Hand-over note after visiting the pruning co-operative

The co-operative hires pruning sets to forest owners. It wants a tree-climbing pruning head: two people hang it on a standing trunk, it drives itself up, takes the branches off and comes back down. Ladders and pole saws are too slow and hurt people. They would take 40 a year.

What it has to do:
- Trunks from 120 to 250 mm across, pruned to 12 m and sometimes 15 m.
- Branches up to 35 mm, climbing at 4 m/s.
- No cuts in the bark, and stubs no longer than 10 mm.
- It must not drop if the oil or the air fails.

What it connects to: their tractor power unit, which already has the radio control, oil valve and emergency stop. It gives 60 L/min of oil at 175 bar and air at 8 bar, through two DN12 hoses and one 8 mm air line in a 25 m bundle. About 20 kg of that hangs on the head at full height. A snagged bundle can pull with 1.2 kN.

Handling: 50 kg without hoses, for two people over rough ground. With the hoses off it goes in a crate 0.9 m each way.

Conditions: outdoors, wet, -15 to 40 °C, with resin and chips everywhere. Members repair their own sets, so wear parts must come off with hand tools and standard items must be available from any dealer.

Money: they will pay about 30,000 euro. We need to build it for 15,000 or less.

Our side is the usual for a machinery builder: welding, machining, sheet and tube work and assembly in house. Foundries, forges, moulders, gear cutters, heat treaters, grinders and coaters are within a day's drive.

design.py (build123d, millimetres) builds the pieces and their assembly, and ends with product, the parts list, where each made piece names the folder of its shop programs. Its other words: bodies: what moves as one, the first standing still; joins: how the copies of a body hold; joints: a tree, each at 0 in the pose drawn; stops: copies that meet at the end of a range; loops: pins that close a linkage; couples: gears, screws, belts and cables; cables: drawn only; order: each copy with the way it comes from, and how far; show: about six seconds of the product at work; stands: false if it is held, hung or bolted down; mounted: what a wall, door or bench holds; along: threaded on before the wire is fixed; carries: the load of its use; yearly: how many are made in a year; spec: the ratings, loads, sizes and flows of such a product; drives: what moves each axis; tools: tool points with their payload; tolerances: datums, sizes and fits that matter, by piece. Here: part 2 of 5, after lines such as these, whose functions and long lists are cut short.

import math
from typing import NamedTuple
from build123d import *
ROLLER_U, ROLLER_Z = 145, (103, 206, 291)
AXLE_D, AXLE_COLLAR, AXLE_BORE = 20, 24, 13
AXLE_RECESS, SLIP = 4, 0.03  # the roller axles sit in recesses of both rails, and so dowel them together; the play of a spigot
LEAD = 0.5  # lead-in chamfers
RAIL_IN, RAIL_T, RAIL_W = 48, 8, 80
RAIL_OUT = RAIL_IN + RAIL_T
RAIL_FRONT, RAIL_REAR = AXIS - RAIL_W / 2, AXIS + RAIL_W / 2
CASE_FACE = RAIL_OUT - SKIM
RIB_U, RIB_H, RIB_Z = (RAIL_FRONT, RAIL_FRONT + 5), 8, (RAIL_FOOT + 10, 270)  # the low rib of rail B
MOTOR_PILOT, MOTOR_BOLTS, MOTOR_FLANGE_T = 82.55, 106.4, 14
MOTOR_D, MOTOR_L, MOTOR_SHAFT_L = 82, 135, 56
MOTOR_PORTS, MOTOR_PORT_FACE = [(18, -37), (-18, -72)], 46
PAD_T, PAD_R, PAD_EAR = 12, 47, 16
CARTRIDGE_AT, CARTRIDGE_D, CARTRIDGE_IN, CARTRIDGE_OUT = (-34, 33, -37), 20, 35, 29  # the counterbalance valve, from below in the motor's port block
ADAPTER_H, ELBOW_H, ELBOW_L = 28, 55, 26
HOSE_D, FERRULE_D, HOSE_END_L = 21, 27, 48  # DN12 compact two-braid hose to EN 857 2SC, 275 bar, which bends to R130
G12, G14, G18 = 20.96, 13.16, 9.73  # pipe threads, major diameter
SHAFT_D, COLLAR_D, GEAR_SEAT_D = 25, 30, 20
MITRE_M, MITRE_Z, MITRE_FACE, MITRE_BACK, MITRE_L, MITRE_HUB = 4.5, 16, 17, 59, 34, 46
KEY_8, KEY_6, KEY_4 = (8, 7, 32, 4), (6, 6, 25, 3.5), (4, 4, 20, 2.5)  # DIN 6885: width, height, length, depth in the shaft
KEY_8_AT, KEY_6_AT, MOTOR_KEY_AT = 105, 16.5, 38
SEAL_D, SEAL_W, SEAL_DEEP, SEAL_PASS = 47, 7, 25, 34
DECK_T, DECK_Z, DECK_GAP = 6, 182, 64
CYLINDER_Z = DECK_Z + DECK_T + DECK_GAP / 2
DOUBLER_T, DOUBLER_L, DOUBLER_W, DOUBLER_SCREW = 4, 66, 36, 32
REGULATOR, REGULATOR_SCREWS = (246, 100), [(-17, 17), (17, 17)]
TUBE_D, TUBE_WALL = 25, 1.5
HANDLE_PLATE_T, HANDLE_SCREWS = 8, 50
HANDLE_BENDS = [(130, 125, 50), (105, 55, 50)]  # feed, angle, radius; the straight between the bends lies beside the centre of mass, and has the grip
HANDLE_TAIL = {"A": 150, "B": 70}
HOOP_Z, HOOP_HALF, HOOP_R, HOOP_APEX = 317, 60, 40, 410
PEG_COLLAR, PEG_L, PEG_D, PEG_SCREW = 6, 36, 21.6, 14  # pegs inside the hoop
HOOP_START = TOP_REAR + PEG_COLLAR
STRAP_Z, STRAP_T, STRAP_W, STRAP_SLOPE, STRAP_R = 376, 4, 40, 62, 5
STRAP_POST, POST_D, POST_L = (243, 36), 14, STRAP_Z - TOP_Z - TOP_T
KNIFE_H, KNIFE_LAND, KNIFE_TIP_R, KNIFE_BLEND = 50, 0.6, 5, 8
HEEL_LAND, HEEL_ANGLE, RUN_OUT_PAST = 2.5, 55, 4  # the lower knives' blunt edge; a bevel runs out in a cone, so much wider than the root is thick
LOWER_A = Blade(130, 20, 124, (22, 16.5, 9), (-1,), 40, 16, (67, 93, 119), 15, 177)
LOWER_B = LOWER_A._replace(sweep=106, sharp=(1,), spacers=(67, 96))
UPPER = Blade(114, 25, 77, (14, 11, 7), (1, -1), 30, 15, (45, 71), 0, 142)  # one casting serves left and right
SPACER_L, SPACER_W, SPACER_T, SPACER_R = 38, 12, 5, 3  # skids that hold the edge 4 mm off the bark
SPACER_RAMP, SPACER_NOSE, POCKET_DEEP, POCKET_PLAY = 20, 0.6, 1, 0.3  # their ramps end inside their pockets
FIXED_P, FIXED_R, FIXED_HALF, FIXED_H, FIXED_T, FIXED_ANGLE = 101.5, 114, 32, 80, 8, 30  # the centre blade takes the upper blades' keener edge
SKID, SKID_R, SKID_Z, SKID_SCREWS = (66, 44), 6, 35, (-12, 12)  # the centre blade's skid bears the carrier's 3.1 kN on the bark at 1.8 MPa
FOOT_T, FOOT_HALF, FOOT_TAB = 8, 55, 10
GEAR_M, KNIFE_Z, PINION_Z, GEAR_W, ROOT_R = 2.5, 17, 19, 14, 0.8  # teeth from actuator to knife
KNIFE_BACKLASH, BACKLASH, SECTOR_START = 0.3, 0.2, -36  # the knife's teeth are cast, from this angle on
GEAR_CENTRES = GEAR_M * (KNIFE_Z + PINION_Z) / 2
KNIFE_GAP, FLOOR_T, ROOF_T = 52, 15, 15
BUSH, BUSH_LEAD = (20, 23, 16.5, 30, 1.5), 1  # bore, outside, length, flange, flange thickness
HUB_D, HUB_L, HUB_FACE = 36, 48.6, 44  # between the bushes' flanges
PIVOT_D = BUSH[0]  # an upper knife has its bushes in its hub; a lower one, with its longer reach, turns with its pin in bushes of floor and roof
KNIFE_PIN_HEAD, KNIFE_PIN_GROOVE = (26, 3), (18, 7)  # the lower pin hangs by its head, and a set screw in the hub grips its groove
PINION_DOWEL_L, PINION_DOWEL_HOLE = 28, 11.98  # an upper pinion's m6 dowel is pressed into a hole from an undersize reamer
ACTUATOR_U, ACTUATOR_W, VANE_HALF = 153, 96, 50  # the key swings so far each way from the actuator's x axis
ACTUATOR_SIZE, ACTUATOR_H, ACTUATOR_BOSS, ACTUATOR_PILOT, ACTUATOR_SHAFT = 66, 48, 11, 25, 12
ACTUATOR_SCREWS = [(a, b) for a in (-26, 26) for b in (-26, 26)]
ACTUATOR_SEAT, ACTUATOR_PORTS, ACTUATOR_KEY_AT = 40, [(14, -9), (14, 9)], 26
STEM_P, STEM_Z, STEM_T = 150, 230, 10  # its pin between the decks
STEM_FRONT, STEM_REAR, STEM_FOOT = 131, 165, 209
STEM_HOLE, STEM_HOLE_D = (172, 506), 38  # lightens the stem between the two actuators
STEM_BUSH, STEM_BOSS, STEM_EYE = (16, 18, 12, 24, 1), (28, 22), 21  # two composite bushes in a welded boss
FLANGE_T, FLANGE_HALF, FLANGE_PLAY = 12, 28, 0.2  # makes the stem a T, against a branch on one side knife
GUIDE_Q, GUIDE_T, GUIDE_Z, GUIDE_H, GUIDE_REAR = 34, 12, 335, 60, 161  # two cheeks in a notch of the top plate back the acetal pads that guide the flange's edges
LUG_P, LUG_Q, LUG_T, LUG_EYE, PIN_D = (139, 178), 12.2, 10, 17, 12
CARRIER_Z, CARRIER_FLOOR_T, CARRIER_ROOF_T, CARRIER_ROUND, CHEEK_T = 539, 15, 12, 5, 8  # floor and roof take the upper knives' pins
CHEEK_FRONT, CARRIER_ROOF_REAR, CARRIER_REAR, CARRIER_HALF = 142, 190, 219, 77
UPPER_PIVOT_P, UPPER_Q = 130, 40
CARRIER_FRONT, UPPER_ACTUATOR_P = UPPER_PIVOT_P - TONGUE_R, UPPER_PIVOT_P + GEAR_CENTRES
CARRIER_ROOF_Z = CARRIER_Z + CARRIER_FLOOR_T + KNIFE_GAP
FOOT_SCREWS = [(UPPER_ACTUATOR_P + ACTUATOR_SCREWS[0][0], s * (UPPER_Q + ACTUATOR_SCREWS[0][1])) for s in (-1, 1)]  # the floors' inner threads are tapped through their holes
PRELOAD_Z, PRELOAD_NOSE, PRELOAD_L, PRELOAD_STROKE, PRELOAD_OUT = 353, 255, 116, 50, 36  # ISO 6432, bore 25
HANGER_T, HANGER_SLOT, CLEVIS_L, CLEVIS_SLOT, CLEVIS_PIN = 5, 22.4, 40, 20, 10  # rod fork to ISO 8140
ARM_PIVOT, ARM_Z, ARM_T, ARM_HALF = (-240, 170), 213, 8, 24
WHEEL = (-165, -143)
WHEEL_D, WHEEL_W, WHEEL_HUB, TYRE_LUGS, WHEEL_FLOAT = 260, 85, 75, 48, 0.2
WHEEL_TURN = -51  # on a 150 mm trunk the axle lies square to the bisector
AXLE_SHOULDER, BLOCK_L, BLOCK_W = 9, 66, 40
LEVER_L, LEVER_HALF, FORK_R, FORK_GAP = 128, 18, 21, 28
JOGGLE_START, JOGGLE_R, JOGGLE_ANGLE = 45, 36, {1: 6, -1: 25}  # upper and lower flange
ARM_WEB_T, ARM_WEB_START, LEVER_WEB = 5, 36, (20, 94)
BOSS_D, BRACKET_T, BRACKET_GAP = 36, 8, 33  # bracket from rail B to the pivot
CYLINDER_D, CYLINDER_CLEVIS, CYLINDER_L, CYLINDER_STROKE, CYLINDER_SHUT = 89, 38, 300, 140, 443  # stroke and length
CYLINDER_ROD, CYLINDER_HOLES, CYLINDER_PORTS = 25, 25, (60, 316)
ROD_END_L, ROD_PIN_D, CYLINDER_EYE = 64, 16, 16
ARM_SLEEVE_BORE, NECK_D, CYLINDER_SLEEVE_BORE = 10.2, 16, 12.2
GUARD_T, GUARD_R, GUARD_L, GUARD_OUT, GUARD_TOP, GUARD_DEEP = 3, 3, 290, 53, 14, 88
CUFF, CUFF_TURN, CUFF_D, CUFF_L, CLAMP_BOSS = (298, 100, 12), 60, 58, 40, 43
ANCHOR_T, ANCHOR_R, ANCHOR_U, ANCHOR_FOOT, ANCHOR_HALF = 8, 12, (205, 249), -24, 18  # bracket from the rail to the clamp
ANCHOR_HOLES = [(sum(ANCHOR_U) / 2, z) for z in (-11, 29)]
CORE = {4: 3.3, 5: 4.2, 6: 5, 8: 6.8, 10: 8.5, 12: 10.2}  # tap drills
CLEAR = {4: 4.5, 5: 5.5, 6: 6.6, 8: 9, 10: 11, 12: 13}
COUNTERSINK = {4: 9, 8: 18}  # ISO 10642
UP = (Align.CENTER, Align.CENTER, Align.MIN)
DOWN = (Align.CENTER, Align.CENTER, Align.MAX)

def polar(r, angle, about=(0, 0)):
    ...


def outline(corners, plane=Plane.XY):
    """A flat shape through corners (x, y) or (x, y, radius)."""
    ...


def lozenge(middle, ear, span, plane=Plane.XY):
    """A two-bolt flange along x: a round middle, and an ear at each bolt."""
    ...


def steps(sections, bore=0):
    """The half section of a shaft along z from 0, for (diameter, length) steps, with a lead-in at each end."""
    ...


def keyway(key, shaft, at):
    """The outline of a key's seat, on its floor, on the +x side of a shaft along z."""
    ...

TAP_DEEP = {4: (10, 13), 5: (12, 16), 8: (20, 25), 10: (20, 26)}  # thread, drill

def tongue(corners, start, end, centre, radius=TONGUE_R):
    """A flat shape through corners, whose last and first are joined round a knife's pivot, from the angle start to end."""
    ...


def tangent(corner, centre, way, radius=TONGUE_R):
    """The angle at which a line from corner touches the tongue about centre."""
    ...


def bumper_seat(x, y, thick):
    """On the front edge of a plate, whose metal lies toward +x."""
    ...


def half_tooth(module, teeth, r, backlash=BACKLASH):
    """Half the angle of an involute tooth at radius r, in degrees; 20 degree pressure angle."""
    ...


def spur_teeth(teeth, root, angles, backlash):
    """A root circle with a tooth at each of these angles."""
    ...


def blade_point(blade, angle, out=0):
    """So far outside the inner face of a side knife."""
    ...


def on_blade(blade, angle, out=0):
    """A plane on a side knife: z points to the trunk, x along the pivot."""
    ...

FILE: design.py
def blade_back(blade):
    """The outer face of a side knife, from above."""
    return ThreePointArc(*[blade_point(blade, blade.sweep * k / 2, thick) for k, thick in enumerate(blade.thick)], mode=Mode.PRIVATE)


def blade_outline(blade):
    hub = HUB_D / 2
    with BuildSketch() as shape:
        with BuildLine():
            inner = CenterArc((0, blade.face + blade.radius), blade.radius, -90, blade.sweep)
            back = blade_back(blade)
            add(back)
            Line(inner @ 1, back @ 1)
            heel = FilletPolyline(inner @ 0, (-hub, blade.face), (-hub, 0), radius=hub - 1)
            Line(heel @ 1, back @ 0)
        make_face()
        Circle(hub)
        fillet(shape.vertices().sort_by_distance((hub, blade.face - blade.thick[0], 0))[0], KNIFE_BLEND)
    return shape.sketch


def knife_teeth(blade):
    """The angles of a knife's teeth: it meshes when it is shut and the vane is on its inner stop."""
    pitch = 360 / KNIFE_Z
    first = blade.skew - blade.shut + (blade.skew + 180 + VANE_HALF) * PINION_Z / KNIFE_Z + pitch / 2
    return [angle for angle in (first % pitch - k * pitch for k in range(KNIFE_Z)) if blade.skew - blade.shut - 1.5 * pitch < angle < SECTOR_START]


def bevel_section(blade, way, land, angle):
    """What is taken from the outer face along the edge toward +z (1) or -z (-1); it lies in the plane of the run-out, whose cone it ends in."""
    reach, lean = blade.thick[0] + RUN_OUT_PAST, math.tan(math.radians(angle))
    plane = Plane((*blade_point(blade, blade.run_out), 0), x_dir=(*polar(1, blade.run_out - 90), 0), z_dir=(*polar(1, blade.run_out + 180), 0))
    top = KNIFE_H / 2 + 0.2
    return outline([(land - 0.2 * lean, way * top), (reach, way * top), (reach, way * (KNIFE_H / 2 - (reach - land) / lean))], plane)


def spacer_pocket(size=(SPACER_L, SPACER_W), radius=SPACER_R):
    with BuildSketch() as pocket:
        RectangleRounded(size[0] + POCKET_PLAY, size[1] + POCKET_PLAY, radius)
    return pocket.sketch


def knife_blank(blade, edge_stock=0):
    """Blade, hub and teeth in one; as cast, its sharp edges have stock."""
    centre, apex = [Axis((*blade_point(blade, blade.run_out, out), 0), (0, 0, 1)) for out in (-blade.radius, blade.thick[0] + RUN_OUT_PAST)]
    with BuildPart() as knife:
        extrude(blade_outline(blade), KNIFE_H / 2, both=True)
        with BuildSketch(on_blade(blade, blade.sweep)):
            Rectangle(KNIFE_H + 2, 2 * KNIFE_TIP_R)
            RectangleRounded(KNIFE_H, 2 * KNIFE_H, KNIFE_TIP_R, align=(Align.CENTER, Align.MAX), mode=Mode.SUBTRACT)
        extrude(amount=blade.thick[0], both=True, mode=Mode.SUBTRACT)
        for way in (1, -1):
            bevel = bevel_section(blade, way, *((KNIFE_LAND + edge_stock, blade.edge_angle) if way in blade.sharp else (HEEL_LAND, HEEL_ANGLE)))
            revolve(bevel, centre, blade.sweep, mode=Mode.SUBTRACT)
            revolve(bevel, apex, 180, mode=Mode.SUBTRACT)
        extrude(spur_teeth(KNIFE_Z, HUB_D / 2, knife_teeth(blade), KNIFE_BACKLASH), GEAR_W / 2, both=True)
    return knife.part


FLANGE_SEAT = BUSH[3] + 1


def hub_sizes(blade):
    """The bore of a knife's hub, its lead-in, and the diameter to which its ends are faced."""
    return (BUSH[1], BUSH_LEAD, FLANGE_SEAT) if blade == UPPER else (PIVOT_D, LEAD, HUB_FACE)


def side_knife(blade):
    bore, lead, faced = hub_sizes(blade)
    with BuildPart() as knife:
        add(knife_blank(blade))
        with Locations(Plane.XY.offset(KNIFE_H / 2), Plane.YX.offset(KNIFE_H / 2)):
            CounterBoreHole(bore / 2, faced / 2, (KNIFE_H - HUB_L) / 2)
        with Locations(Plane.XY.offset(HUB_L / 2), Plane.YX.offset(HUB_L / 2)):
            Cone(bore / 2, bore / 2 + lead, lead, align=DOWN, mode=Mode.SUBTRACT)
        if blade != UPPER:
            with Locations(on_blade(blade, 0, -1)):
                Hole(6 / 2, blade.face)
        for angle in blade.spacers:
            floor = on_blade(blade, angle, POCKET_DEEP)
            extrude(floor * spacer_pocket(), SPACER_T, mode=Mode.SUBTRACT)
            with Locations(floor):
                Hole(4 / 2, blade.thick[0])
    return knife.part


def make_lower_blade_a():
    return side_knife(LOWER_A)


def make_lower_blade_b():
    return side_knife(LOWER_B)


def make_upper_blade():
    return side_knife(UPPER)


FIXED_SPACER = Plane((FIXED_R + POCKET_DEEP, 0, SKID_Z), x_dir=(0, 0, 1), z_dir=(-1, 0, 0))
FIXED_BEVEL_H = (FIXED_T - KNIFE_LAND) / math.tan(math.radians(FIXED_ANGLE))


def make_centre_blade():
    outer, start = FIXED_R + FIXED_T, Plane.XZ.rotated((0, 0, -FIXED_HALF))
    with BuildPart() as blade:
        revolve(outline([(FIXED_R, 0), (outer, 0), (outer, FIXED_H - FIXED_BEVEL_H), (FIXED_R + KNIFE_LAND, FIXED_H), (FIXED_R, FIXED_H)], start), Axis.Z, 2 * FIXED_HALF)
        extrude(FIXED_SPACER * spacer_pocket(SKID, SKID_R), SPACER_T, mode=Mode.SUBTRACT)
        with Locations(*[FIXED_SPACER * Pos(x, 0) for x in SKID_SCREWS]):
            Hole(4 / 2, 2 * FIXED_T)
    return blade.part


def make_centre_blade_foot():
    """It lies wholly in the lee of the blade. The upper knives' pins hang from it, and keep it from tipping."""
    p, q = FOOT_SCREWS[1]
    half = [(FIXED_P - 30, FOOT_HALF), (UPPER_PIVOT_P + PIVOT_D / 2 + 3, FOOT_HALF, 12), (UPPER_PIVOT_P + PIVOT_D / 2 + 3, UPPER_Q - 8, 5), (p + FOOT_TAB, q + 6, 8)]
    with BuildPart() as foot:
        with BuildSketch():
            add(outline(half + [(c[0], -c[1], *c[2:]) for c in half[::-1]]))
            with Locations((FIXED_P - FIXED_R, 0)):
                Circle(FIXED_R, mode=Mode.SUBTRACT)
            with Locations((UPPER_PIVOT_P, -UPPER_Q), (UPPER_PIVOT_P, UPPER_Q)):
                Circle(CLEAR[10] / 2, mode=Mode.SUBTRACT)
            with Locations(*FOOT_SCREWS):
                Circle(CLEAR[8] / 2, mode=Mode.SUBTRACT)
        extrude(amount=FOOT_T)
    return foot.part


def skid(size, radius, screws):
    end, run = size[0] / 2, (SPACER_T - SPACER_NOSE) / math.tan(math.radians(SPACER_RAMP))
    with BuildPart() as spacer:
        with BuildSketch():
            RectangleRounded(*size, radius)
        extrude(amount=SPACER_T)
        for s in (-1, 1):
            extrude(outline([(s * end, SPACER_NOSE), (s * end, SPACER_T), (s * (end - run), SPACER_T)], Plane.XZ), size[1], both=True, mode=Mode.SUBTRACT)
        with Locations(*[(x, 0, SPACER_T) for x in screws]):
            CounterSinkHole(CLEAR[4] / 2, COUNTERSINK[4] / 2, counter_sink_angle=90)
    return spacer.part


def make_bark_spacer():
    return skid((SPACER_L, SPACER_W), SPACER_R, [0])


def make_centre_skid():
    return skid(SKID, SKID_R, SKID_SCREWS)


KNIFE_PIN_L = CARRIER_FLOOR_T + KNIFE_GAP + CARRIER_ROOF_T
LOWER_PIN_HALVES = [plate + (KNIFE_GAP - KNIFE_PIN_GROOVE[1]) / 2 for plate in (ROOF_T + 0.5, FLOOR_T)]
LOWER_PIN_STEPS = [KNIFE_PIN_HEAD, (PIVOT_D - SLIP, LOWER_PIN_HALVES[0]), KNIFE_PIN_GROOVE, (PIVOT_D - SLIP, LOWER_PIN_HALVES[1])]


def make_knife_pin():
    with BuildPart() as pin:
        revolve(steps([(PIVOT_D - SLIP, KNIFE_PIN_L)]), Axis.Z)
        Hole(CORE[10] / 2)
        with Locations((0, 0, KNIFE_PIN_L)):
            Hole(10 / 2, TAP_DEEP[10][0])
    return pin.part


def make_lower_knife_pin():
    """Its groove lies at the middle of the hub, where the pin isn't bent."""
    with BuildPart() as pin:
        revolve(steps(LOWER_PIN_STEPS), Axis.Z)
    return pin.part


# ---------------------------------------------------------------- upper carrier


def make_carrier_stem():
    """Its head runs out to the front edges of floor and roof, and ties them between the knives."""
    with BuildPart() as stem:
        extrude(outline([(STEM_FRONT, STEM_FOOT), (STEM_REAR, STEM_FOOT, 15), (STEM_REAR, 410, 60), (CARRIER_REAR - 12, 490, 60), (CARRIER_REAR, CARRIER_Z), (CARRIER_REAR, CARRIER_Z + CARRIER_FLOOR_T),
                         (CARRIER_ROOF_REAR, CARRIER_ROOF_Z), (CARRIER_FRONT, CARRIER_ROOF_Z), (CARRIER_FRONT, CARRIER_Z), (STEM_FRONT, CARRIER_Z)]), STEM_T)
        with BuildSketch():
            with Locations((STEM_P, STEM_Z)):
                Circle(STEM_EYE)
                Rectangle(STEM_EYE, 2 * STEM_EYE, align=(Align.MIN, Align.CENTER), mode=Mode.INTERSECT)
        extrude(amount=STEM_T)
        with BuildSketch():
            with Locations((STEM_P, STEM_Z)):
                Circle(STEM_BOSS[0] / 2)
            with Locations(STEM_HOLE):
                Circle(STEM_HOLE_D / 2)
            with Locations((STEM_P, PRELOAD_Z + 2.5)):
                SlotCenterToCenter(6, CLEVIS_PIN + 0.3, rotation=90)  # the preload cylinder's pin
        extrude(amount=STEM_T, mode=Mode.SUBTRACT)
    return stem.part


def bush_boss(size, bore):
    with BuildPart() as boss:
        revolve(steps([size], bore), Axis.Z)
        with Locations(Plane.XY.offset(size[1]), Plane.YX):
            Cone(bore / 2, bore / 2 + BUSH_LEAD, BUSH_LEAD, align=DOWN, mode=Mode.SUBTRACT)
    return boss.part


def make_stem_boss():
    return bush_boss(STEM_BOSS, STEM_BUSH[1])


def make_stem_flange():
    half = [(14, STEM_FOOT, 4), (FLANGE_HALF, GUIDE_Z - GUIDE_H / 2 - 5, 20), (FLANGE_HALF, CARRIER_Z)]
    with BuildPart() as flange:
        extrude(outline(half + [(-c[0], *c[1:]) for c in half[::-1]]), FLANGE_T)
    return flange.part


def make_carrier_floor():
    """One half, about its actuator's axis; +y points away from the stem."""
    inner, outer, pivot = STEM_T / 2 - UPPER_Q, CARRIER_HALF - UPPER_Q, (-GEAR_CENTRES, 0)
    front, cheek, rear = [p - UPPER_ACTUATOR_P for p in (CARRIER_FRONT, CHEEK_FRONT, CARRIER_REAR)]
    with BuildPart() as floor:
        extrude(tongue([(front, inner), (rear, inner), (rear, outer), (cheek, outer)], tangent((cheek, outer), pivot, 1), 180, pivot), CARRIER_FLOOR_T)
        Hole(ACTUATOR_PILOT / 2)
        with Locations(*ACTUATOR_SCREWS):
            Hole(6 / 2)
        with Locations(pivot):
            Hole(PIVOT_D / 2)
    return floor.part


def make_carrier_roof():
    pivot, corner = (UPPER_PIVOT_P, UPPER_Q), (CHEEK_FRONT, CARRIER_HALF)
    with BuildPart() as roof:
        with BuildSketch():
            add(tongue([(CARRIER_FRONT, 0), (CARRIER_ROOF_REAR, 0), (CARRIER_ROOF_REAR, CARRIER_HALF), corner], tangent(corner, pivot, 1), 180, pivot))
            mirror(about=Plane.XZ)
        extrude(amount=CARRIER_ROOF_T)
        for s in (-1, 1):
            with BuildSketch(Plane.YZ):
                with Locations((s * CARRIER_HALF, CARRIER_ROOF_T)):
                    Rectangle(2 * CARRIER_ROUND, 2 * CARRIER_ROUND)
                with Locations((s * (CARRIER_HALF - CARRIER_ROUND), CARRIER_ROOF_T - CARRIER_ROUND)):
                    Circle(CARRIER_ROUND, mode=Mode.SUBTRACT)
            extrude(amount=CARRIER_REAR, mode=Mode.SUBTRACT)  # rounded over the cheek
        with Locations((UPPER_PIVOT_P, -UPPER_Q), pivot):
            Hole(PIVOT_D / 2)
        with Locations(*FOOT_SCREWS):
            Hole(8 / 2)
        with Locations((UPPER_ACTUATOR_P, -UPPER_Q), (UPPER_ACTUATOR_P, UPPER_Q)):
            Hole(PINION_DOWEL_HOLE / 2)
    return roof.part


def make_carrier_cheek():
    with BuildPart() as cheek:
        extrude(outline([(CHEEK_FRONT, 0), (CARRIER_REAR, 0), (CARRIER_ROOF_REAR, KNIFE_GAP), (CHEEK_FRONT, KNIFE_GAP)]), CHEEK_T)
        with Locations(bumper_seat(CHEEK_FRONT, KNIFE_GAP / 2, CHEEK_T)):
            Hole(4 / 2, TAP_DEEP[4][0])
            Hole(CORE[4] / 2, TAP_DEEP[4][1])
    return cheek.part


PIN_HEAD, PIN_END = 3, 3
STEM_PIN = (STEM_BUSH[0], 2 * (LUG_Q + LUG_T) + 0.4, 15.2)  # diameter, grip, circlip groove to DIN 471
FORK_PIN = (CLEVIS_PIN, 2 * CLEVIS_PIN + 0.4, 9.6)
ROD_PIN_GRIP, LINCH_D, ROD_PIN_END = FORK_GAP + 2 * ARM_T + 0.4, 4.5, 11
ROD_PIN_STEPS, LINCH_AT = [(1.75 * ROD_PIN_D, PIN_HEAD), (ROD_PIN_D - 0.05, ROD_PIN_GRIP + ROD_PIN_END)], PIN_HEAD + ROD_PIN_GRIP + 4


def pin_steps(d, grip, groove):
    return [(1.75 * d, PIN_HEAD), (d - 0.05, grip), (groove, 1.1), (d - 0.05, PIN_END)]


STEM_PIN_STEPS = pin_steps(*STEM_PIN)[:1:-1] + pin_steps(*STEM_PIN)[1:]


def make_stem_pin():
    """A circlip at each end: it goes in through the window in the inner rail."""
    with BuildPart() as pin:
        revolve(steps(STEM_PIN_STEPS), Axis.Z)
    return pin.part


def make_fork_pin():
    with BuildPart() as pin:
        revolve(steps(pin_steps(*FORK_PIN)), Axis.Z)
    return pin.part


def make_rod_pin():
    with BuildPart() as pin:
        revolve(steps(ROD_PIN_STEPS), Axis.Z)
        with Locations(Plane.YZ * Pos(0, LINCH_AT)):
            Hole((LINCH_D + 0.3) / 2)
    return pin.part


# ---------------------------------------------------------------- handles, hoop, anchor


def tube_path(bends, tail):
    """A centre line from the origin along +x: (feed, angle, radius) for each bend to the right, then a straight."""
    at, heading = (0, 0), 0
    with BuildLine() as path:
        for feed, angle, radius in bends:
            if feed:
                at = tuple(Line(at, polar(feed, heading, at)) @ 1)[:2]
            at = tuple(JernArc(at, polar(1, heading), radius, -angle) @ 1)[:2]
            heading -= angle
        Line(at, polar(tail, heading, at))
    return path.line


def tube_ring(d, wall):
    with BuildSketch(Plane.YZ) as ring:
        Circle(d / 2)
        Circle(d / 2 - wall, mode=Mode.SUBTRACT)
    return ring.sketch


def carrying_handle(side):
    with BuildPart() as handle:
        sweep(tube_ring(TUBE_D, TUBE_WALL), tube_path(HANDLE_BENDS, HANDLE_TAIL[side]))
    return handle.part


def make_handle_a():
    return carrying_handle("A")


def make_handle_b():
    return carrying_handle("B")


def make_handle_plate():
    with BuildPart() as plate:
        extrude(lozenge(17, 11, HANDLE_SCREWS), HANDLE_PLATE_T)
        with GridLocations(HANDLE_SCREWS, 0, 2, 1):
            Hole(CLEAR[6] / 2)
    return plate.part


HOOP_LEG = HOOP_APEX - HOOP_R - HOOP_START
HOOP_BENDS = [(HOOP_LEG, 90, HOOP_R), (2 * (HOOP_HALF - HOOP_R), 90, HOOP_R)]


def make_rear_hoop():
    with BuildPart() as hoop:
        sweep(tube_ring(TUBE_D, TUBE_WALL), tube_path(HOOP_BENDS, HOOP_LEG))
        with Locations(*[Plane.XZ.offset(y) * Pos(PEG_SCREW, 0) for y in (-TUBE_D / 2, 2 * HOOP_HALF + TUBE_D / 2)]):
            Hole(CLEAR[5] / 2, TUBE_D / 2)
    return hoop.part


def bent_strip(corners, thickness, radius, plane):
    """The side view of a bent strip whose middle line runs through corners."""
    with BuildSketch(plane) as strip:
        with BuildLine():
            FilletPolyline(*corners, radius=radius + thickness / 2)
        trace(line_width=thickness)
    return strip.sketch


STRAP_FRONT, STRAP_WING = STRAP_POST[0] - 12, STRAP_POST[1] + 11
STRAP_KNEE = HOOP_APEX - (STRAP_Z + STRAP_T / 2 - HOOP_Z) / math.tan(math.radians(STRAP_SLOPE))
STRAP_LINE = [(STRAP_FRONT + 40, STRAP_T / 2), (STRAP_KNEE, STRAP_T / 2), polar(TUBE_D / 2, 180 - STRAP_SLOPE, (HOOP_APEX, HOOP_Z - STRAP_Z))]


def strap_outline(end):
    half = [(STRAP_FRONT, STRAP_WING, 10), (STRAP_FRONT + 22, STRAP_WING, 10), (STRAP_FRONT + 34, STRAP_W / 2, 6), (end, STRAP_W / 2)]
    with BuildSketch() as strap:
        add(outline(half + [(c[0], -c[1], *c[2:]) for c in half[::-1]]))
        with Locations(*[(STRAP_POST[0], s * STRAP_POST[1]) for s in (-1, 1)]):
            Circle(CLEAR[6] / 2, mode=Mode.SUBTRACT)
    return strap.sketch


def make_guard_strap():
    with BuildPart() as strap:
        extrude(strap_outline(STRAP_LINE[0][0]), STRAP_T)
        extrude(bent_strip(STRAP_LINE, STRAP_T, STRAP_R, Plane.XZ), STRAP_W / 2, both=True)
    return strap.part


def make_cylinder_hanger():
    with BuildPart() as hanger:
        half, top = STRAP_W / 2, STRAP_Z - PRELOAD_Z
        with BuildSketch():
            add(outline([(-half, -16, 4), (half, -16, 4), (half, top), (-half, top)]))
            with Locations((0, -half / 2)):
                SlotCenterToCenter(half, HANGER_SLOT, rotation=90, mode=Mode.SUBTRACT)  # M22 nose of an ISO 6432 cylinder
        extrude(amount=HANGER_T)
    return hanger.part


def make_strap_post():
    with BuildPart() as post:
        revolve(steps([(POST_D, POST_L)], CLEAR[6]), Axis.Z)
    return post.part


ANCHOR_LEVEL, ANCHOR_REACH = CUFF[2] + CLAMP_BOSS, CUFF[1] - CASE_FACE  # the underside of its arm, and the clamp's distance from the rail
ANCHOR_KNEE = ANCHOR_T + ANCHOR_R + 1  # where the flat arm starts
ANCHOR_LINE = [(ANCHOR_LEVEL - ANCHOR_R - 1, ANCHOR_T / 2), (ANCHOR_LEVEL + ANCHOR_T / 2, ANCHOR_T / 2), (ANCHOR_LEVEL + ANCHOR_T / 2, ANCHOR_KNEE)]


def anchor_web(top):
    """The part on the rail, in u and height."""
    with BuildSketch() as web:
        add(outline([(ANCHOR_U[0], ANCHOR_FOOT, 4), (ANCHOR_U[1], ANCHOR_FOOT, 4), (ANCHOR_U[1], top), (ANCHOR_U[0], top)]))
        with Locations(*ANCHOR_HOLES):
            Circle(CLEAR[8] / 2, mode=Mode.SUBTRACT)
    return web.sketch


def anchor_arm():
    """The level part, in u and distance from the rail."""
    near, far, end = ANCHOR_REACH - ANCHOR_HALF, ANCHOR_REACH + ANCHOR_HALF, CUFF[0] + ANCHOR_HALF
    with BuildSketch() as arm:
        add(outline([(ANCHOR_U[0], ANCHOR_KNEE), (ANCHOR_U[1], ANCHOR_KNEE), (ANCHOR_U[1], near, 4), (end, near, 15), (end, far, 15), (ANCHOR_U[0] + 24, far, 25), (ANCHOR_U[0], near + 8, 20)]))
        with Locations((CUFF[0], ANCHOR_REACH)):
            Circle(CLEAR[12] / 2, mode=Mode.SUBTRACT)
    return arm.sketch


def make_hose_anchor():
    """Drawn with u along x, height along y, and its arm toward -z."""
    with BuildPart() as anchor:
        extrude(anchor_web(ANCHOR_LINE[0][0]), -ANCHOR_T)
        side = Plane((ANCHOR_U[0], 0, 0), x_dir=(0, 1, 0), z_dir=(-1, 0, 0))
        extrude(bent_strip(ANCHOR_LINE, ANCHOR_T, ANCHOR_R, side), ANCHOR_U[1] - ANCHOR_U[0], dir=(1, 0, 0))
        extrude(Plane((0, ANCHOR_LEVEL, 0), x_dir=(1, 0, 0), z_dir=(0, 1, 0)) * anchor_arm(), ANCHOR_T, dir=(0, 1, 0))
    return anchor.part


# ---------------------------------------------------------------- wheel arm, about its pivot and its middle height

BRACKET_L = -RAIL_OUT - ARM_PIVOT[0]
ARM_WHEEL = (WHEEL[0] - ARM_PIVOT[0], WHEEL[1] - ARM_PIVOT[1])
BLOCK_FACE = polar(-WHEEL_HUB / 2 - AXLE_SHOULDER, WHEEL_TURN, ARM_WHEEL)
BLOCK_BACK = polar(-BLOCK_L, WHEEL_TURN, BLOCK_FACE)


def make_pivot_boss():
    return bush_boss((BOSS_D, HUB_L), BUSH[1])


ARM_SLEEVE_STEPS = [(PIVOT_D - SLIP, KNIFE_GAP + ARM_T + 0.5), (NECK_D - SLIP, ARM_T - 0.5)]


def make_arm_sleeve():
    """It sits in reamed holes of both flanges. The bolt, at 20 N m, draws only the lower flange to its shoulder, and cannot pinch the bushes."""
    r, shoulder = ARM_SLEEVE_STEPS[0][0] / 2, ARM_SLEEVE_STEPS[0][1]
    with BuildPart() as sleeve:
        revolve(steps(ARM_SLEEVE_STEPS, ARM_SLEEVE_BORE), Axis.Z)
        revolve(outline([(r - LEAD, shoulder), (r, shoulder), (r, shoulder - LEAD)], Plane.XZ), Axis.Z, mode=Mode.SUBTRACT)  # lead-in for the bushes
    return sleeve.part


def make_arm_bracket_plate():
    front, bolt, rear = [u - ARM_PIVOT[1] for u in (RIB_U[1] + 4, ROLLER_U, RAIL_REAR - RAIL_T - 4)]
    with BuildPart() as plate:
        with BuildSketch():
            add(outline([(0, -12), (BRACKET_L, front), (BRACKET_L, bolt - 13), (BRACKET_L - 20, bolt - 13, 6), (BRACKET_L - 20, bolt + 13, 6), (BRACKET_L, bolt + 13), (BRACKET_L, rear), (0, 11)]))
            Circle(BOSS_D / 2, mode=Mode.SUBTRACT)
        extrude(amount=BRACKET_T)
    return plate.part


def make_arm_bracket_web():
    with BuildPart() as web:
        with BuildSketch():
            Rectangle(BRACKET_L - BOSS_D / 2, BRACKET_GAP)
        extrude(amount=BRACKET_T)
    return web.part


def joggle(way):
    """The middle line (y, z) of the upper (1) or lower (-1) flange, from the beam to the end of the fork."""
    beam, fork = way * (KNIFE_GAP + ARM_T) / 2, CYLINDER_Z - ARM_Z + way * (FORK_GAP + ARM_T) / 2
    run = abs(beam - fork) / math.tan(math.radians(JOGGLE_ANGLE[way]))
    return [(ARM_WHEEL[1], beam), (JOGGLE_START, beam), (JOGGLE_START + run, fork), (LEVER_L + FORK_R, fork)]


def flange_outline(stretch=0):
    """An arm flange from above; laid flat, its fork lies further out by stretch."""
    inner, outer = [polar(s * BLOCK_W / 2, WHEEL_TURN + 90, BLOCK_FACE) for s in (1, -1)]
    end, slope = LEVER_L + FORK_R + stretch, math.tan(math.radians(WHEEL_TURN))
    with BuildSketch() as flange:
        add(outline([(ARM_HALF, -10, 30), (LEVER_HALF, 20, 30), (LEVER_HALF, end, LEVER_HALF), (-ARM_HALF, end, LEVER_HALF + 3), (-ARM_HALF, outer[1] - slope * (outer[0] + ARM_HALF), 60), (*outer, 2), (*inner, 2),
                     (ARM_HALF, inner[1] - slope * (inner[0] - ARM_HALF), 30)]))
        with Locations((0, LEVER_L + stretch)):
            Circle(ROD_PIN_D / 2, mode=Mode.SUBTRACT)
    return flange.sketch


ARM_BORES = {1: PIVOT_D, -1: NECK_D}

def arm_flange(way):
    with BuildPart() as flange:
        extrude(bent_strip(joggle(way), ARM_T, JOGGLE_R, Plane.YZ), 4 * ARM_HALF, both=True)
        extrude(flange_outline(), KNIFE_GAP, both=True, mode=Mode.INTERSECT)
        Hole(ARM_BORES[way] / 2)
    return flange.part


def make_upper_arm_flange():
    return arm_flange(1)


def make_lower_arm_flange():
    return arm_flange(-1)


ARM_WEB_END = polar(BLOCK_W / 2, WHEEL_TURN + 90, BLOCK_BACK)  # the web meets this edge of the axle block
ARM_WEB_RUN = Vector(0, -ARM_WEB_START) - Vector(ARM_WEB_END)  # and runs to the flanges' middle line, where their bending spares its end weld
ARM_WEB = Plane(Vector(ARM_WEB_END) + ARM_WEB_RUN / 2, x_dir=ARM_WEB_RUN, z_dir=ARM_WEB_RUN.cross(Axis.Z.direction)).offset(-ARM_WEB_T / 2)


def make_arm_web():
    with BuildPart() as web:
        with BuildSketch():
            Rectangle(ARM_WEB_RUN.length, KNIFE_GAP)
        extrude(amount=ARM_WEB_T)
    return web.part


def make_lever_web():
    with BuildPart() as web:
        with BuildSketch():
            add(outline([(y, z) for way in (-1, 1) for y, z in [(LEVER_WEB[0], joggle(way)[0][1]), *joggle(way)[1:3], (LEVER_WEB[1], joggle(way)[2][1])][::-way]]))
            for way in (1, -1):
                add(bent_strip(joggle(way), ARM_T, JOGGLE_R, Plane.XY), mode=Mode.SUBTRACT)
            add(outline([(34, -16, 4), (66, 6, 4), (34, 19, 4)]), mode=Mode.SUBTRACT)
        extrude(amount=ARM_WEB_T)
    return web.part


def make_axle_block():
    with BuildPart() as block:
        Box(KNIFE_GAP, BLOCK_W, BLOCK_L, align=UP)
        with Locations((0, 0, BLOCK_L)):
            CounterSinkHole(AXLE_D / 2, AXLE_D / 2 + LEAD, counter_sink_angle=90)
    return block.part


WHEEL_AXLE_STEPS = [(AXLE_D - 0.04, BLOCK_L - 0.5), (28, AXLE_SHOULDER), (AXLE_D - 0.04, WHEEL_HUB + WHEEL_FLOAT)]
WHEEL_AXLE_L = sum(length for d, length in WHEEL_AXLE_STEPS)


def make_wheel_axle():
    with BuildPart() as axle:
        revolve(steps(WHEEL_AXLE_STEPS), Axis.Z)
        with Locations((0, 0, 0), (0, 0, WHEEL_AXLE_L)):
            Hole(10 / 2, TAP_DEEP[10][0])
            Hole(CORE[10] / 2, TAP_DEEP[10][1])
    return axle.part


def make_pivot_doubler():
    with BuildPart() as doubler:
        with BuildSketch():
            with Locations((0, (DOUBLER_W - DOUBLER_L) / 2)):
                SlotOverall(DOUBLER_L, DOUBLER_W, rotation=90)
        extrude(amount=DOUBLER_T)
        Hole(CLEAR[12] / 2)
        with Locations((0, -DOUBLER_SCREW, DOUBLER_T)):
            CounterSinkHole(CLEAR[4] / 2, COUNTERSINK[4] / 2, counter_sink_angle=90)
    return doubler.part


def make_cylinder_sleeve():
    """It holds the decks off the clevis. The bolt takes only 25 N m, so that these ends don't sink into the decks; its nut locks it."""
    with BuildPart() as sleeve:
        revolve(steps([(CYLINDER_EYE - 0.05, DECK_GAP)], CYLINDER_SLEEVE_BORE), Axis.Z)
    return sleeve.part


GUARD_TAB = 24
GUARD_LINE = [(GUARD_OUT - GUARD_T - GUARD_R - 1, GUARD_T / 2), (GUARD_OUT - GUARD_T / 2, GUARD_T / 2), (GUARD_OUT - GUARD_T / 2, -GUARD_R - 1)]
GUARD_LIP = (70, 200)  # from the skirt's front, and its length
GUARD_LIP_LINE = [(GUARD_OUT - GUARD_T / 2, GUARD_DEEP), (GUARD_OUT - GUARD_T / 2, GUARD_DEEP + 5), polar(22, 135, (GUARD_OUT - GUARD_T / 2, GUARD_DEEP + 5))]


def guard_tab(edge):
    """The guard's end tab, seen along the rod with y down, out to x = edge."""
    with BuildSketch() as tab:
        add(outline([(-GUARD_OUT + 8, GUARD_TOP + GUARD_TAB, 3), (edge, GUARD_TOP + GUARD_TAB), (edge, GUARD_TOP), (-GUARD_OUT + 8, GUARD_TOP, 3)]))
        Circle(21, mode=Mode.SUBTRACT)
        with Locations((-CYLINDER_HOLES, CYLINDER_HOLES), (CYLINDER_HOLES, CYLINDER_HOLES)):
            Circle(CLEAR[8] / 2, mode=Mode.SUBTRACT)
    return tab.sketch


def guard_skirt(plane=Plane.XY):
    """The guard's side, from its bend backward."""
    return outline([(0, GUARD_TOP), (0, GUARD_TOP + GUARD_TAB), (8, GUARD_TOP + GUARD_TAB, 2), (50, GUARD_DEEP, 20), (GUARD_L, GUARD_DEEP, 12), (GUARD_L, GUARD_TOP, 6)], plane)


def make_cylinder_guard():
    """The tab lies on the cylinder's front face, z = 0; the skirt shields the air fittings under the barrel."""
    with BuildPart() as guard:
        extrude(guard_tab(GUARD_LINE[0][0]), GUARD_T)
        extrude(bent_strip(GUARD_LINE, GUARD_T, GUARD_R, Plane.XZ.offset(-GUARD_TOP)), GUARD_TAB, dir=(0, 1, 0))
        extrude(guard_skirt(Plane((GUARD_OUT - GUARD_T, 0, GUARD_LINE[-1][1]), x_dir=(0, 0, -1), z_dir=(1, 0, 0))), GUARD_T)
        extrude(bent_strip(GUARD_LIP_LINE, GUARD_T, GUARD_R, Plane.XY.offset(GUARD_LINE[-1][1] - GUARD_LIP[0])), GUARD_LIP[1], dir=(0, 0, -1))
    return guard.part


# ---------------------------------------------------------------- bought units


def hexagon(across, plane=Plane.XY):
    with BuildSketch(plane) as shape:
        RegularPolygon(across / 2, 6, major_radius=False)
    return shape.sketch


CARTRIDGE = Plane(CARTRIDGE_AT, z_dir=(-1, 0, 0)).location


def make_motor_case():
    """Orbital motor; the flange's face is z = 0, the ports face +y."""
    r, end = MOTOR_D / 2, -MOTOR_L
    (x1, z1), (x2, z2) = MOTOR_PORTS
    with BuildPart() as case:
        revolve(outline([(0, 2.8), (MOTOR_PILOT / 2 - 0.03, 2.8), (MOTOR_PILOT / 2 - 0.03, 0), (r - 3, 0), (r - 3, -62, 10), (r, -72, 6), (r, -101), (r - 1, -101.5), (r, -102), (r, -107), (r - 1, -107.5), (r, -108),
                         (r, -117), (r - 1, -117.5), (r, -118), (r, end + 2), (r - 2, end), (0, end)], Plane.XZ), Axis.Z)
        extrude(lozenge(PAD_R - 2, PAD_EAR - 1.5, MOTOR_BOLTS), -MOTOR_FLANGE_T)
        face = Plane.XZ.offset(-MOTOR_PORT_FACE)
        extrude(outline([(x1 + 19, z1 + 21, 14), (x2 - 17, z1 + 21, 14), (x2 - 19, z2 - 24, 12), (x2 + 16, z2 - 24, 8), (x2 + 19, z1 - 22, 8), (x1 + 19, z1 - 22, 12)], face), MOTOR_PORT_FACE)
        with Locations(face):
            with Locations(*MOTOR_PORTS):
                Hole(G12 / 2, 15)
            with Locations((x1 - 2, z1 - 16), (x2 - 2, z2 - 17)):
                Hole(3, 6)
        for k in range(7):
            extrude(hexagon(10.5, Plane((*polar(31.5, -90 + 360 * k / 7), end))), -6)
        with Locations((0, 0, end)):
            Hole(G14 / 2, 10)
        with GridLocations(MOTOR_BOLTS, 0, 2, 1):
            Hole(13.5 / 2, MOTOR_FLANGE_T)
        with Locations(CARTRIDGE):
            Cylinder(13, 10, align=UP, mode=Mode.SUBTRACT)
            Hole(CARTRIDGE_D / 2, CARTRIDGE_IN + 1)
        Hole(SHAFT_D / 2 + 0.05, 60)
        with Locations((0, 0, -30)):
            Cylinder(20.05, 40.1, mode=Mode.SUBTRACT)  # room for the shaft's valve drum
    return case.part


def make_motor_drain_plug():
    with BuildPart() as plug:
        revolve(outline([(0, 9), (G14 / 2, 9), (G14 / 2, 0), (16, 0), (16, -1), (8, -1), (7.5, -3), (0, -3)], Plane.XZ), Axis.Z)
        extrude(hexagon(5, Plane.XY.offset(-3)), 2.5, mode=Mode.SUBTRACT)
    return plug.part


def make_motor_shaft():
    with BuildPart() as shaft:
        with Locations((0, 0, -60)):
            Cylinder(SHAFT_D / 2, 60 + MOTOR_SHAFT_L, align=UP)
        chamfer(shaft.edges().group_by(Axis.Z)[-1], 1)
        with Locations((0, 0, -30)):
            Cylinder(20, 40)
        extrude(keyway(KEY_8, SHAFT_D, MOTOR_KEY_AT), KEY_8[1], mode=Mode.SUBTRACT)
    return shaft.part


def make_counterbalance_valve():
    with BuildPart() as valve:
        Cylinder(CARTRIDGE_D / 2, CARTRIDGE_IN, align=DOWN)
        extrude(hexagon(22), 14)
        Cylinder(9.5, CARTRIDGE_OUT, align=UP)
        chamfer(valve.edges().group_by(Axis.Z)[-1] + valve.edges().group_by(Axis.Z)[0], 1)
    return valve.part


def make_port_adapter():
    """G1/2 to M22 x 1.5."""
    with BuildPart() as adapter:
        Cylinder(G12 / 2, 13, align=DOWN)
        Cylinder(13, 2, align=UP)
        extrude(hexagon(27, Plane.XY.offset(2)), 9)
        Cylinder(11, ADAPTER_H, align=UP)
        Hole(6)
    return adapter.part


def make_oil_elbow():
    """Swivel elbow, M22 x 1.5, on the port's axis; the outlet points to +x."""
    with BuildPart() as elbow:
        extrude(hexagon(27, Plane.XY.offset(ADAPTER_H - 12)), 18)
        with Locations((0, 0, ELBOW_H)):
            Cylinder(10, ELBOW_H - ADAPTER_H, align=DOWN)
            Sphere(10.5)
            with Locations(Plane.YZ):
                Cylinder(10, ELBOW_L, align=UP)
                with Locations((0, 0, ELBOW_L)):
                    Cylinder(11, 12, align=DOWN)
                Cylinder(5.5, ELBOW_L, align=UP, mode=Mode.SUBTRACT)
        with Locations((0, 0, ELBOW_H + 5)):
            Cylinder(6, ELBOW_H, align=DOWN, mode=Mode.SUBTRACT)
        Cylinder(11, ADAPTER_H, align=UP, mode=Mode.SUBTRACT)
    return elbow.part


def make_hose_end():
    r = FERRULE_D / 2
    with BuildPart() as end:
        extrude(hexagon(27), 17)
        revolve(outline([(0, 17), (9.5, 17), (9.5, 21), (r, 22), (r, HOSE_END_L - 1), (r - 1, HOSE_END_L), (0, HOSE_END_L)], Plane.XZ), Axis.Z)
        Hole(11, 12)
        with Locations((0, 0, HOSE_END_L)):
            Hole(HOSE_D / 2, 22)
        Hole(5)
    return end.part


CUFF_WAYS = [(-2, 12.5, HOSE_D), (-2, -12.5, HOSE_D), (18, 0, 8)]


def make_hose_cuff():
    """Each way is slit to the outside, so that a crimped hose is laid in."""
    with BuildPart() as cuff:
        with BuildSketch(Plane.YZ):
            Circle(CUFF_D / 2)
            for y, z, d in CUFF_WAYS:
                with Locations(Location((y, z), math.degrees(math.atan2(z, y)))):
                    Circle(d / 2 + 0.1, mode=Mode.SUBTRACT)
                    Rectangle(CUFF_D, 0.4, align=(Align.MIN, Align.CENTER), mode=Mode.SUBTRACT)
        extrude(amount=CUFF_L / 2, both=True)
    return cuff.part


def make_hose_clamp():
    with BuildPart() as clamp:
        with Locations(Plane.YZ):
            Cylinder(CUFF_D / 2 + 2.5, 22)
        extrude(hexagon(22, Plane.XY.offset(CUFF_D / 2 - 2)), CLAMP_BOSS - CUFF_D / 2 + 2)
        with Locations(Rot(55, 0, 0) * Pos(0, 0, CUFF_D / 2 + 6)):
            Box(20, 8, 14)
            Cylinder(3, 30, rotation=(90, 0, 0))
            with Locations((0, 7, 0)):
                Cylinder(5, 6, rotation=(90, 0, 0))
        with Locations(Plane.YZ):
            Hole(CUFF_D / 2 - 0.2)
        with Locations((0, 0, CLAMP_BOSS)):
            Hole(12 / 2, 13.5)
    return clamp.part


MITRE_SCREW = MITRE_BACK - 8


def make_mitre_gear():
    """Stock straight bevel gear; its cone's apex is the origin."""
    cone, s = MITRE_M * MITRE_Z / math.sqrt(2), math.sqrt(0.5)
    toe, front, root = 1 - MITRE_FACE / cone, MITRE_BACK - MITRE_L, -1.25 * MITRE_M
    on_cone = lambda h, f: (f * s * (cone + h), f * s * (cone - h))
    flank = [polar(cone + h, half_tooth(MITRE_M, MITRE_Z / s, cone + h)) for h in (-MITRE_M, 0, MITRE_M)]
    with BuildPart() as gear:
        heel, tip = on_cone(root - 3, 0.995), on_cone(root, toe + 0.005)
        revolve(outline([(GEAR_SEAT_D / 2, front), (tip[0] - 1, front), tip, on_cone(root, 0.995), heel, (MITRE_HUB / 2, heel[1]), (MITRE_HUB / 2, MITRE_BACK), (GEAR_SEAT_D / 2, MITRE_BACK)], Plane.XZ), Axis.Z)
        ends = []
        for f in (1, toe):
            with BuildSketch(Plane((f * s * cone, 0, f * s * cone), x_dir=(1, 0, -1), z_dir=(1, 0, 1)), mode=Mode.PRIVATE) as end:
                with BuildLine():
                    left = [(f * (x - cone), f * y) for x, y in flank]
                    right, foot = [(x, -y) for x, y in left], f * (root - 0.6)
                    ThreePointArc(*left)
                    Line(left[2], right[2])
                    ThreePointArc(*right[::-1])
                    Polyline(right[0], (foot, right[0][1]), (foot, left[0][1]), left[0])
                make_face()
            ends.append(end.sketch.face())
        tooth = loft(ends, ruled=True, mode=Mode.PRIVATE)
        with PolarLocations(0, MITRE_Z, 90 / MITRE_Z):
            add(tooth)
        Box(GEAR_SEAT_D / 2 + 2.8, KEY_6[0], 2 * MITRE_BACK, align=(Align.MIN, Align.CENTER, Align.MIN), mode=Mode.SUBTRACT)
        with Locations(Plane.YZ * Pos(0, MITRE_SCREW)):
            Cylinder(6 / 2, MITRE_HUB, align=UP, mode=Mode.SUBTRACT)
    return gear.part


def make_shaft_seal():
    r = COLLAR_D / 2
    with BuildPart() as seal:
        revolve(outline([(r + 1, 0), (SEAL_D / 2, 0), (SEAL_D / 2, SEAL_W), (SEAL_D / 2 - 2, SEAL_W), (SEAL_D / 2 - 2, 2), (r + 3, 2), (r + 3, 6), (r + 1, 6), (r, 5), (r + 1, 3)], Plane.XZ), Axis.Z)
    return seal.part


VANE_ROOM, VANE_T = (22, -40, -8), 5


def make_actuator_body():
    """Vane actuator, size 50; its mounting face is z = 0."""
    half = ACTUATOR_SIZE / 2
    with BuildPart() as body:
        with BuildSketch():
            RectangleRounded(ACTUATOR_SIZE, ACTUATOR_SIZE, 5)
        extrude(amount=-ACTUATOR_H)
        with BuildSketch(Plane.XY.offset(-ACTUATOR_H / 2)):
            Rectangle(2 * ACTUATOR_SIZE, 2 * ACTUATOR_SIZE)
            RectangleRounded(ACTUATOR_SIZE - 0.8, ACTUATOR_SIZE - 0.8, 4.6, mode=Mode.SUBTRACT)
        extrude(amount=0.3, both=True, mode=Mode.SUBTRACT)  # seam of the two halves
        with BuildSketch(Plane.XY.offset(-ACTUATOR_SEAT)):
            with GridLocations(ACTUATOR_SIZE, ACTUATOR_SIZE, 2, 2):
                RectangleRounded(27, 27, 5)
        extrude(amount=-ACTUATOR_H, mode=Mode.SUBTRACT)
        with BuildSketch():
            with PolarLocations(half, 4):
                with GridLocations(0, 36, 1, 2):
                    Rectangle(3, 3)
        extrude(amount=-ACTUATOR_SEAT, mode=Mode.SUBTRACT)
        with PolarLocations(half, 4):
            with GridLocations(0, 38, 1, 2):
                Box(5, 6, 9, align=DOWN, mode=Mode.SUBTRACT)  # notches at the ends of the halves' screws
        with Locations((0, 0, -ACTUATOR_H)):
            Cylinder(26, ACTUATOR_BOSS, align=DOWN)
            with GridLocations(58, 28, 2, 2):
                Cylinder(3.5, 5, align=DOWN)  # screws of the halves
        with BuildSketch(Plane.XY.offset(-ACTUATOR_H - 5)):
            with GridLocations(58, 28, 2, 2):
                RegularPolygon(2, 6)
        extrude(amount=2.5, mode=Mode.SUBTRACT)
        Cylinder(ACTUATOR_PILOT / 2 - 0.03, 6, align=UP)
        with Locations(Plane.YZ.offset(half)):
            with Locations((-8, -13), (8, -13), (-8, -33), (8, -33)):
                Hole(4, 1.5)  # side ports
            Box(14, 8, 4, mode=Mode.SUBTRACT)  # notch for prying it off its pilot
        with BuildSketch(Plane.YZ.offset(half)):
            with Locations((-8, -13), (8, -33)):
                RegularPolygon(2.3, 6)
        extrude(amount=-4, mode=Mode.SUBTRACT)  # sockets of their plugs
        with Locations(*ACTUATOR_SCREWS):
            Hole(CLEAR[6] / 2)
        with Locations(*[(x, y, -ACTUATOR_H - ACTUATOR_BOSS) for x, y in ACTUATOR_PORTS]):
            Hole(G18 / 2, 7)
        with BuildSketch(Plane.XY.offset(VANE_ROOM[1])):
            with PolarLocations(0, 2):
                Polygon((0, 0), polar(ACTUATOR_SIZE, -VANE_HALF), polar(ACTUATOR_SIZE, VANE_HALF), align=None)
            for s in (-1, 1):
                Rectangle(ACTUATOR_SIZE, VANE_T + 0.1, rotation=s * VANE_HALF)  # the vane against its stops
            Circle(VANE_ROOM[0], mode=Mode.INTERSECT)
        extrude(amount=VANE_ROOM[2] - VANE_ROOM[1], mode=Mode.SUBTRACT)
        Hole(ACTUATOR_SHAFT / 2 + 0.03, ACTUATOR_H - 2)
    return body.part


def make_actuator_shaft():
    r, low, high = VANE_ROOM
    with BuildPart() as shaft:
        Cylinder(ACTUATOR_SHAFT / 2, 2 * (ACTUATOR_H - 3))
        chamfer(shaft.edges().filter_by(GeomType.CIRCLE), LEAD)
        with Locations((0, 0, (low + high) / 2)):
            Box(2 * r - 0.6, VANE_T, high - low - 0.2)
        extrude(keyway(KEY_4, ACTUATOR_SHAFT, ACTUATOR_KEY_AT), KEY_4[1], mode=Mode.SUBTRACT)
    return shaft.part


CYLINDER_FRONT = CYLINDER_CLEVIS + CYLINDER_L
PISTON_L, PISTON_HOME, PORT_FLAT = 25, 143, 1.5  # a stop tube fills the rear of the barrel
RELIEF_PORT = Pos(CYLINDER_PORTS[0], 0, 0) * Rot(-130, 0, 0) * Pos(0, 0, CYLINDER_D / 2 - PORT_FLAT)  # a second port in the rear cap


def make_clamp_cylinder_body():
    """Along +x from its rear pivot; the ports look down."""
    r, back, front = CYLINDER_D / 2, CYLINDER_CLEVIS, CYLINDER_FRONT
    lug = (DECK_GAP - 0.6) / 2
    with BuildPart() as body:
        revolve(outline([(back, 0), (back, r - 1), (back + 1, r), (back + 42, r), (back + 43, r - 1.5), (front - 43, r - 1.5), (front - 42, r), (front - 1, r), (front, r - 1), (front, 20), (front + 4, 20),
                         (front + 4, CYLINDER_ROD / 2 + 0.05), (PISTON_HOME + PISTON_L + CYLINDER_STROKE, CYLINDER_ROD / 2 + 0.05), (PISTON_HOME + PISTON_L + CYLINDER_STROKE, 40), (PISTON_HOME, 40),
                         (PISTON_HOME, 36), (back + 36, 36), (back + 36, 0)]), Axis.X)
        with BuildSketch(Plane.YZ.offset(back)):
            RectangleRounded(66, 2 * lug, 8)
        extrude(amount=-10)
        with Locations(Plane.ZY.offset(10 - back)):
            with GridLocations(2 * CYLINDER_HOLES - 2, 2 * CYLINDER_HOLES, 2, 2):
                Cylinder(6.5, 6, align=UP)  # screws of the clevis
                Cylinder(3.2, 6, align=UP, mode=Mode.SUBTRACT)
        with Locations(*[(x, s * r, 0) for x in (back + 21, front - 21) for s in (-1, 1)]):
            Box(44, 2 * PORT_FLAT, r, mode=Mode.SUBTRACT)  # spanner flats of the caps
        for s in (-1, 1):
            extrude(outline([(back - 8, -16), (back - 8, 16), (-14, 14, 13), (-14, -14, 13)], Plane.XY.offset(s * lug)), -s * 14)
        Cylinder(12, 2 * lug)
        Hole(CYLINDER_EYE / 2)
        with Locations(Plane.YZ.offset(front)):
            with GridLocations(2 * CYLINDER_HOLES, 2 * CYLINDER_HOLES, 2, 2):
                Hole(8 / 2, 18)
        with Locations(*[(x, 0, -r) for x in CYLINDER_PORTS]):
            Box(24, 26, 2 * PORT_FLAT, mode=Mode.SUBTRACT)
            Hole(G14 / 2, 10)
        with Locations(RELIEF_PORT):
            Box(24, 26, 2 * PORT_FLAT, align=UP, mode=Mode.SUBTRACT)
            Hole(G14 / 2, 8.5)
    return body.part


ROD_SHOULDER = CYLINDER_SHUT - ROD_END_L - 8


def make_clamp_cylinder_rod():
    with BuildPart() as rod:
        revolve(outline([(PISTON_HOME, 0), (PISTON_HOME, 39.9), (PISTON_HOME + PISTON_L, 39.9), (PISTON_HOME + PISTON_L, CYLINDER_ROD / 2), (ROD_SHOULDER, CYLINDER_ROD / 2), (ROD_SHOULDER, 8),
                         (ROD_SHOULDER + 32, 8), (ROD_SHOULDER + 32, 0)]), Axis.X)
    return rod.part


def make_rod_end():
    """About the ball's centre; the shank points to -x."""
    with BuildPart() as end:
        Cylinder(19, 15)
        with Locations(Plane.YZ.offset(-ROD_END_L)):
            Cylinder(10.5, ROD_END_L - 16, align=UP)
        extrude(hexagon(22, Plane.YZ.offset(-ROD_END_L)), 10)
        with Locations(Plane.YZ.offset(-ROD_END_L)):
            Hole(16 / 2, 28)
        Sphere(14.3, mode=Mode.SUBTRACT)
    return end.part


def make_rod_end_ball():
    with BuildPart() as ball:
        Sphere(14.27)
        Cylinder(15, 19, mode=Mode.INTERSECT)
        Cylinder(10.2, FORK_GAP - 0.4)
        Hole(ROD_PIN_D / 2)
    return ball.part


def make_rod_end_boot():
    high = FORK_GAP / 2 - 1
    with BuildPart() as boot:
        revolve(outline([(11, -high), (24, -high, 11), (24, high, 11), (11, high)], Plane.XZ), Axis.Z)
        revolve(outline([(-52, 0), (-52, 11.5), (-18, high - 0.5), (-18, 0)]), Axis.X)
        Cylinder(19, 19.2, mode=Mode.SUBTRACT)
        with Locations(Plane.YZ.offset(-ROD_END_L)):
            Cylinder(10.5, ROD_END_L - 15, align=UP, mode=Mode.SUBTRACT)
    return boot.part


PRELOAD_CAP, PRELOAD_PORTS = 20, (10 - PRELOAD_L, -10)


def make_preload_cylinder_body():
    """The shoulder behind its nose is z = 0; the ports look to -y."""
    with BuildPart() as body:
        with BuildSketch(Plane.XY, Plane.XY.offset(PRELOAD_CAP - PRELOAD_L)):
            RectangleRounded(28, 28, 5)
        extrude(amount=-PRELOAD_CAP)
        Cylinder(13.25, PRELOAD_L, align=DOWN)
        Cylinder(22 / 2, 18, align=UP)
        with Locations((0, 0, -PRELOAD_CAP)):
            Cylinder(12.5, PRELOAD_L - 2 * PRELOAD_CAP, align=DOWN, mode=Mode.SUBTRACT)
        Hole(5.05, PRELOAD_CAP + 1)
        with Locations(*[Plane.XZ.offset(14) * Pos(0, z) for z in PRELOAD_PORTS]):
            Hole(G18 / 2, 7)
    return body.part


FORK_AT = PRELOAD_NOSE - STEM_P  # its pin, ahead of the cylinder's shoulder
FORK_THREAD = 17


def make_preload_cylinder_rod():
    start = PRELOAD_CAP - PRELOAD_L + PRELOAD_OUT
    with BuildPart() as rod:
        with Locations((0, 0, start)):
            Cylinder(12.4, PRELOAD_L - 2 * PRELOAD_CAP - PRELOAD_STROKE, align=UP)
            Cylinder(5, FORK_AT - CLEVIS_L + FORK_THREAD - start, align=UP)
    return rod.part


def make_rod_fork():
    with BuildPart() as fork:
        with Locations((0, 0, 12)):
            Box(2 * CLEVIS_PIN, 2 * CLEVIS_PIN, CLEVIS_SLOT + 17, align=DOWN)
        chamfer(fork.edges().filter_by(Axis.X).group_by(Axis.Z)[-1], 5)
        Cylinder(9, CLEVIS_L, align=DOWN)
        Box(STEM_T + 0.4, 3 * CLEVIS_PIN, 2 * CLEVIS_SLOT, mode=Mode.SUBTRACT)
        Hole(5)
        with Locations(Plane.YZ):
            Hole(CLEVIS_PIN / 2)
    return fork.part


def make_tyre():
    r, half = WHEEL_D / 2, WHEEL_W / 2
    with BuildPart() as tyre:
        with BuildSketch(Plane.XZ):
            with BuildLine():
                for s in (-1, 1):
                    ThreePointArc((57, s * 27), (76, s * (half - 2)), (93, s * half))
                    Polyline((93, s * half), (93.5, s * (half - 0.8)), (95, s * (half - 0.2)))  # groove between wall and shoulder
                    ThreePointArc((95, s * (half - 0.2)), (112, s * 39), (r - 6, s * 30))
                    Polyline((57, s * 27), (50, s * 27), (50, s * 19))
                    ThreePointArc((50, s * 19), (88, s * (half - 6)), (r - 14, s * 24))
                ThreePointArc((r - 6, -30), (r, 0), (r - 6, 30))
                ThreePointArc((r - 14, -24), (r - 9, 0), (r - 14, 24))
            make_face()
            with Locations(*[(r, z) for z in (-13, 0, 13)]):
                Rectangle(9, 2.5, mode=Mode.SUBTRACT)
        revolve(axis=Axis.Z)
        for s in (-1, 1):
            groove = extrude(outline([(97, s * (half + 0.5)), (112, s * 36), (r - 9, s * 27.5), (r - 4, s * 10), (r + 2, s * 10), (r + 2, s * (half + 0.5))], Plane.XZ), 2.4, both=True, mode=Mode.PRIVATE)
            with PolarLocations(0, TYRE_LUGS, s * 90 / TYRE_LUGS):
                add(groove, mode=Mode.SUBTRACT)
    return tyre.part


def make_wheel_rim():
    half = [(21, 0), (21, 22.5), (23.5, 22.5), (23.5, 36.5), (26.5, 36.5, 2), (27, 28), (31, 26, 2), (32.5, 13.3, 2), (46.5, 13.3, 3), (48, 30.5, 2), (59, 31.5, 2), (59, 29), (56, 27), (50, 27), (50, 0)]
    with BuildPart() as rim:
        revolve(outline(half[1:-1] + [(c[0], -c[1], *c[2:]) for c in half[-2:0:-1]], Plane.XZ), Axis.Z)
    return rim.part


VALVE_FOOT, VALVE_KNEE = Pos(38, 0, 13.3), Pos(38, 0, 22) * Rot(0, 30, 0)


def make_wheel_valve():
    with BuildPart() as valve:
        with Locations(VALVE_FOOT):
            Cylinder(3.5, 9, align=UP)
        with Locations(VALVE_KNEE):
            Sphere(4)
            Cylinder(3.5, 26, align=UP)
    return valve.part


def make_valve_cap():
    with BuildPart() as cap:
        Cylinder(4.8, 11, align=UP)
        fillet(cap.edges().group_by(Axis.Z)[-1], 1.5)
        Cylinder(3.5, 8, align=UP, mode=Mode.SUBTRACT)
    return cap.part


def make_wheel_bearings():
    with BuildPart() as bearings:
        Cylinder(13, WHEEL_HUB)
        with Locations((0, 0, -29.5), (0, 0, 29.5)):
            Cylinder(23.5, 14)
        Hole(AXLE_D / 2)
    return bearings.part


REGULATOR_W, REGULATOR_PORT = 40, 36


def make_filter_regulator():
    with BuildPart() as unit:
        with BuildSketch():
            RectangleRounded(REGULATOR_W + 4, REGULATOR_W + 4, 4)
        extrude(amount=9)
        Cylinder(18, 16, align=UP)
        with BuildSketch(Plane.XY.offset(16)):
            RectangleRounded(REGULATOR_W, REGULATOR_W, 6)
        extrude(amount=35)
        Cylinder(15, DECK_GAP - 2, align=UP)  # knob
        revolve(outline([(0, 0), (13.5, 0), (13.5, -46, 3), (8, -46), (8, -60), (4, -62), (4, -74), (0, -74)], Plane.XZ), Axis.Z)  # bowl and drain
        with Locations(Plane.YZ * Pos(0, REGULATOR_PORT + 3)):
            Cylinder(6, 30, align=UP)
            with Locations((0, 0, 27)):
                Cylinder(20, 20, align=UP)  # gauge
                with Locations((0, 0, 20)):
                    Hole(17.5, 1.5)
                with Locations((0, 0, 18.5)):
                    with PolarLocations(14, 11, -45, 297):
                        Box(4, 0.8, 0.6, mode=Mode.SUBTRACT)  # ticks of the dial
                    Cylinder(2, 1, align=UP)
                    Box(11, 1, 0.8, rotation=(0, 0, 60), align=(Align.MIN, Align.CENTER, Align.MIN))  # needle
        with Locations(Plane.XZ.offset(REGULATOR_W / 2) * Pos(0, REGULATOR_PORT)):
            Hole(G14 / 2, 9)
        with Locations(Plane.XZ.offset(-REGULATOR_W / 2) * Pos(0, REGULATOR_PORT)):
            Hole(G18 / 2, 9)
        with Locations(*REGULATOR_SCREWS):
            Hole(5 / 2, 8)
    return unit.part


CLAMP_VALVE_SIZE, CLAMP_VALVE_PORTS = (60, 36, 24), (-10, 10)
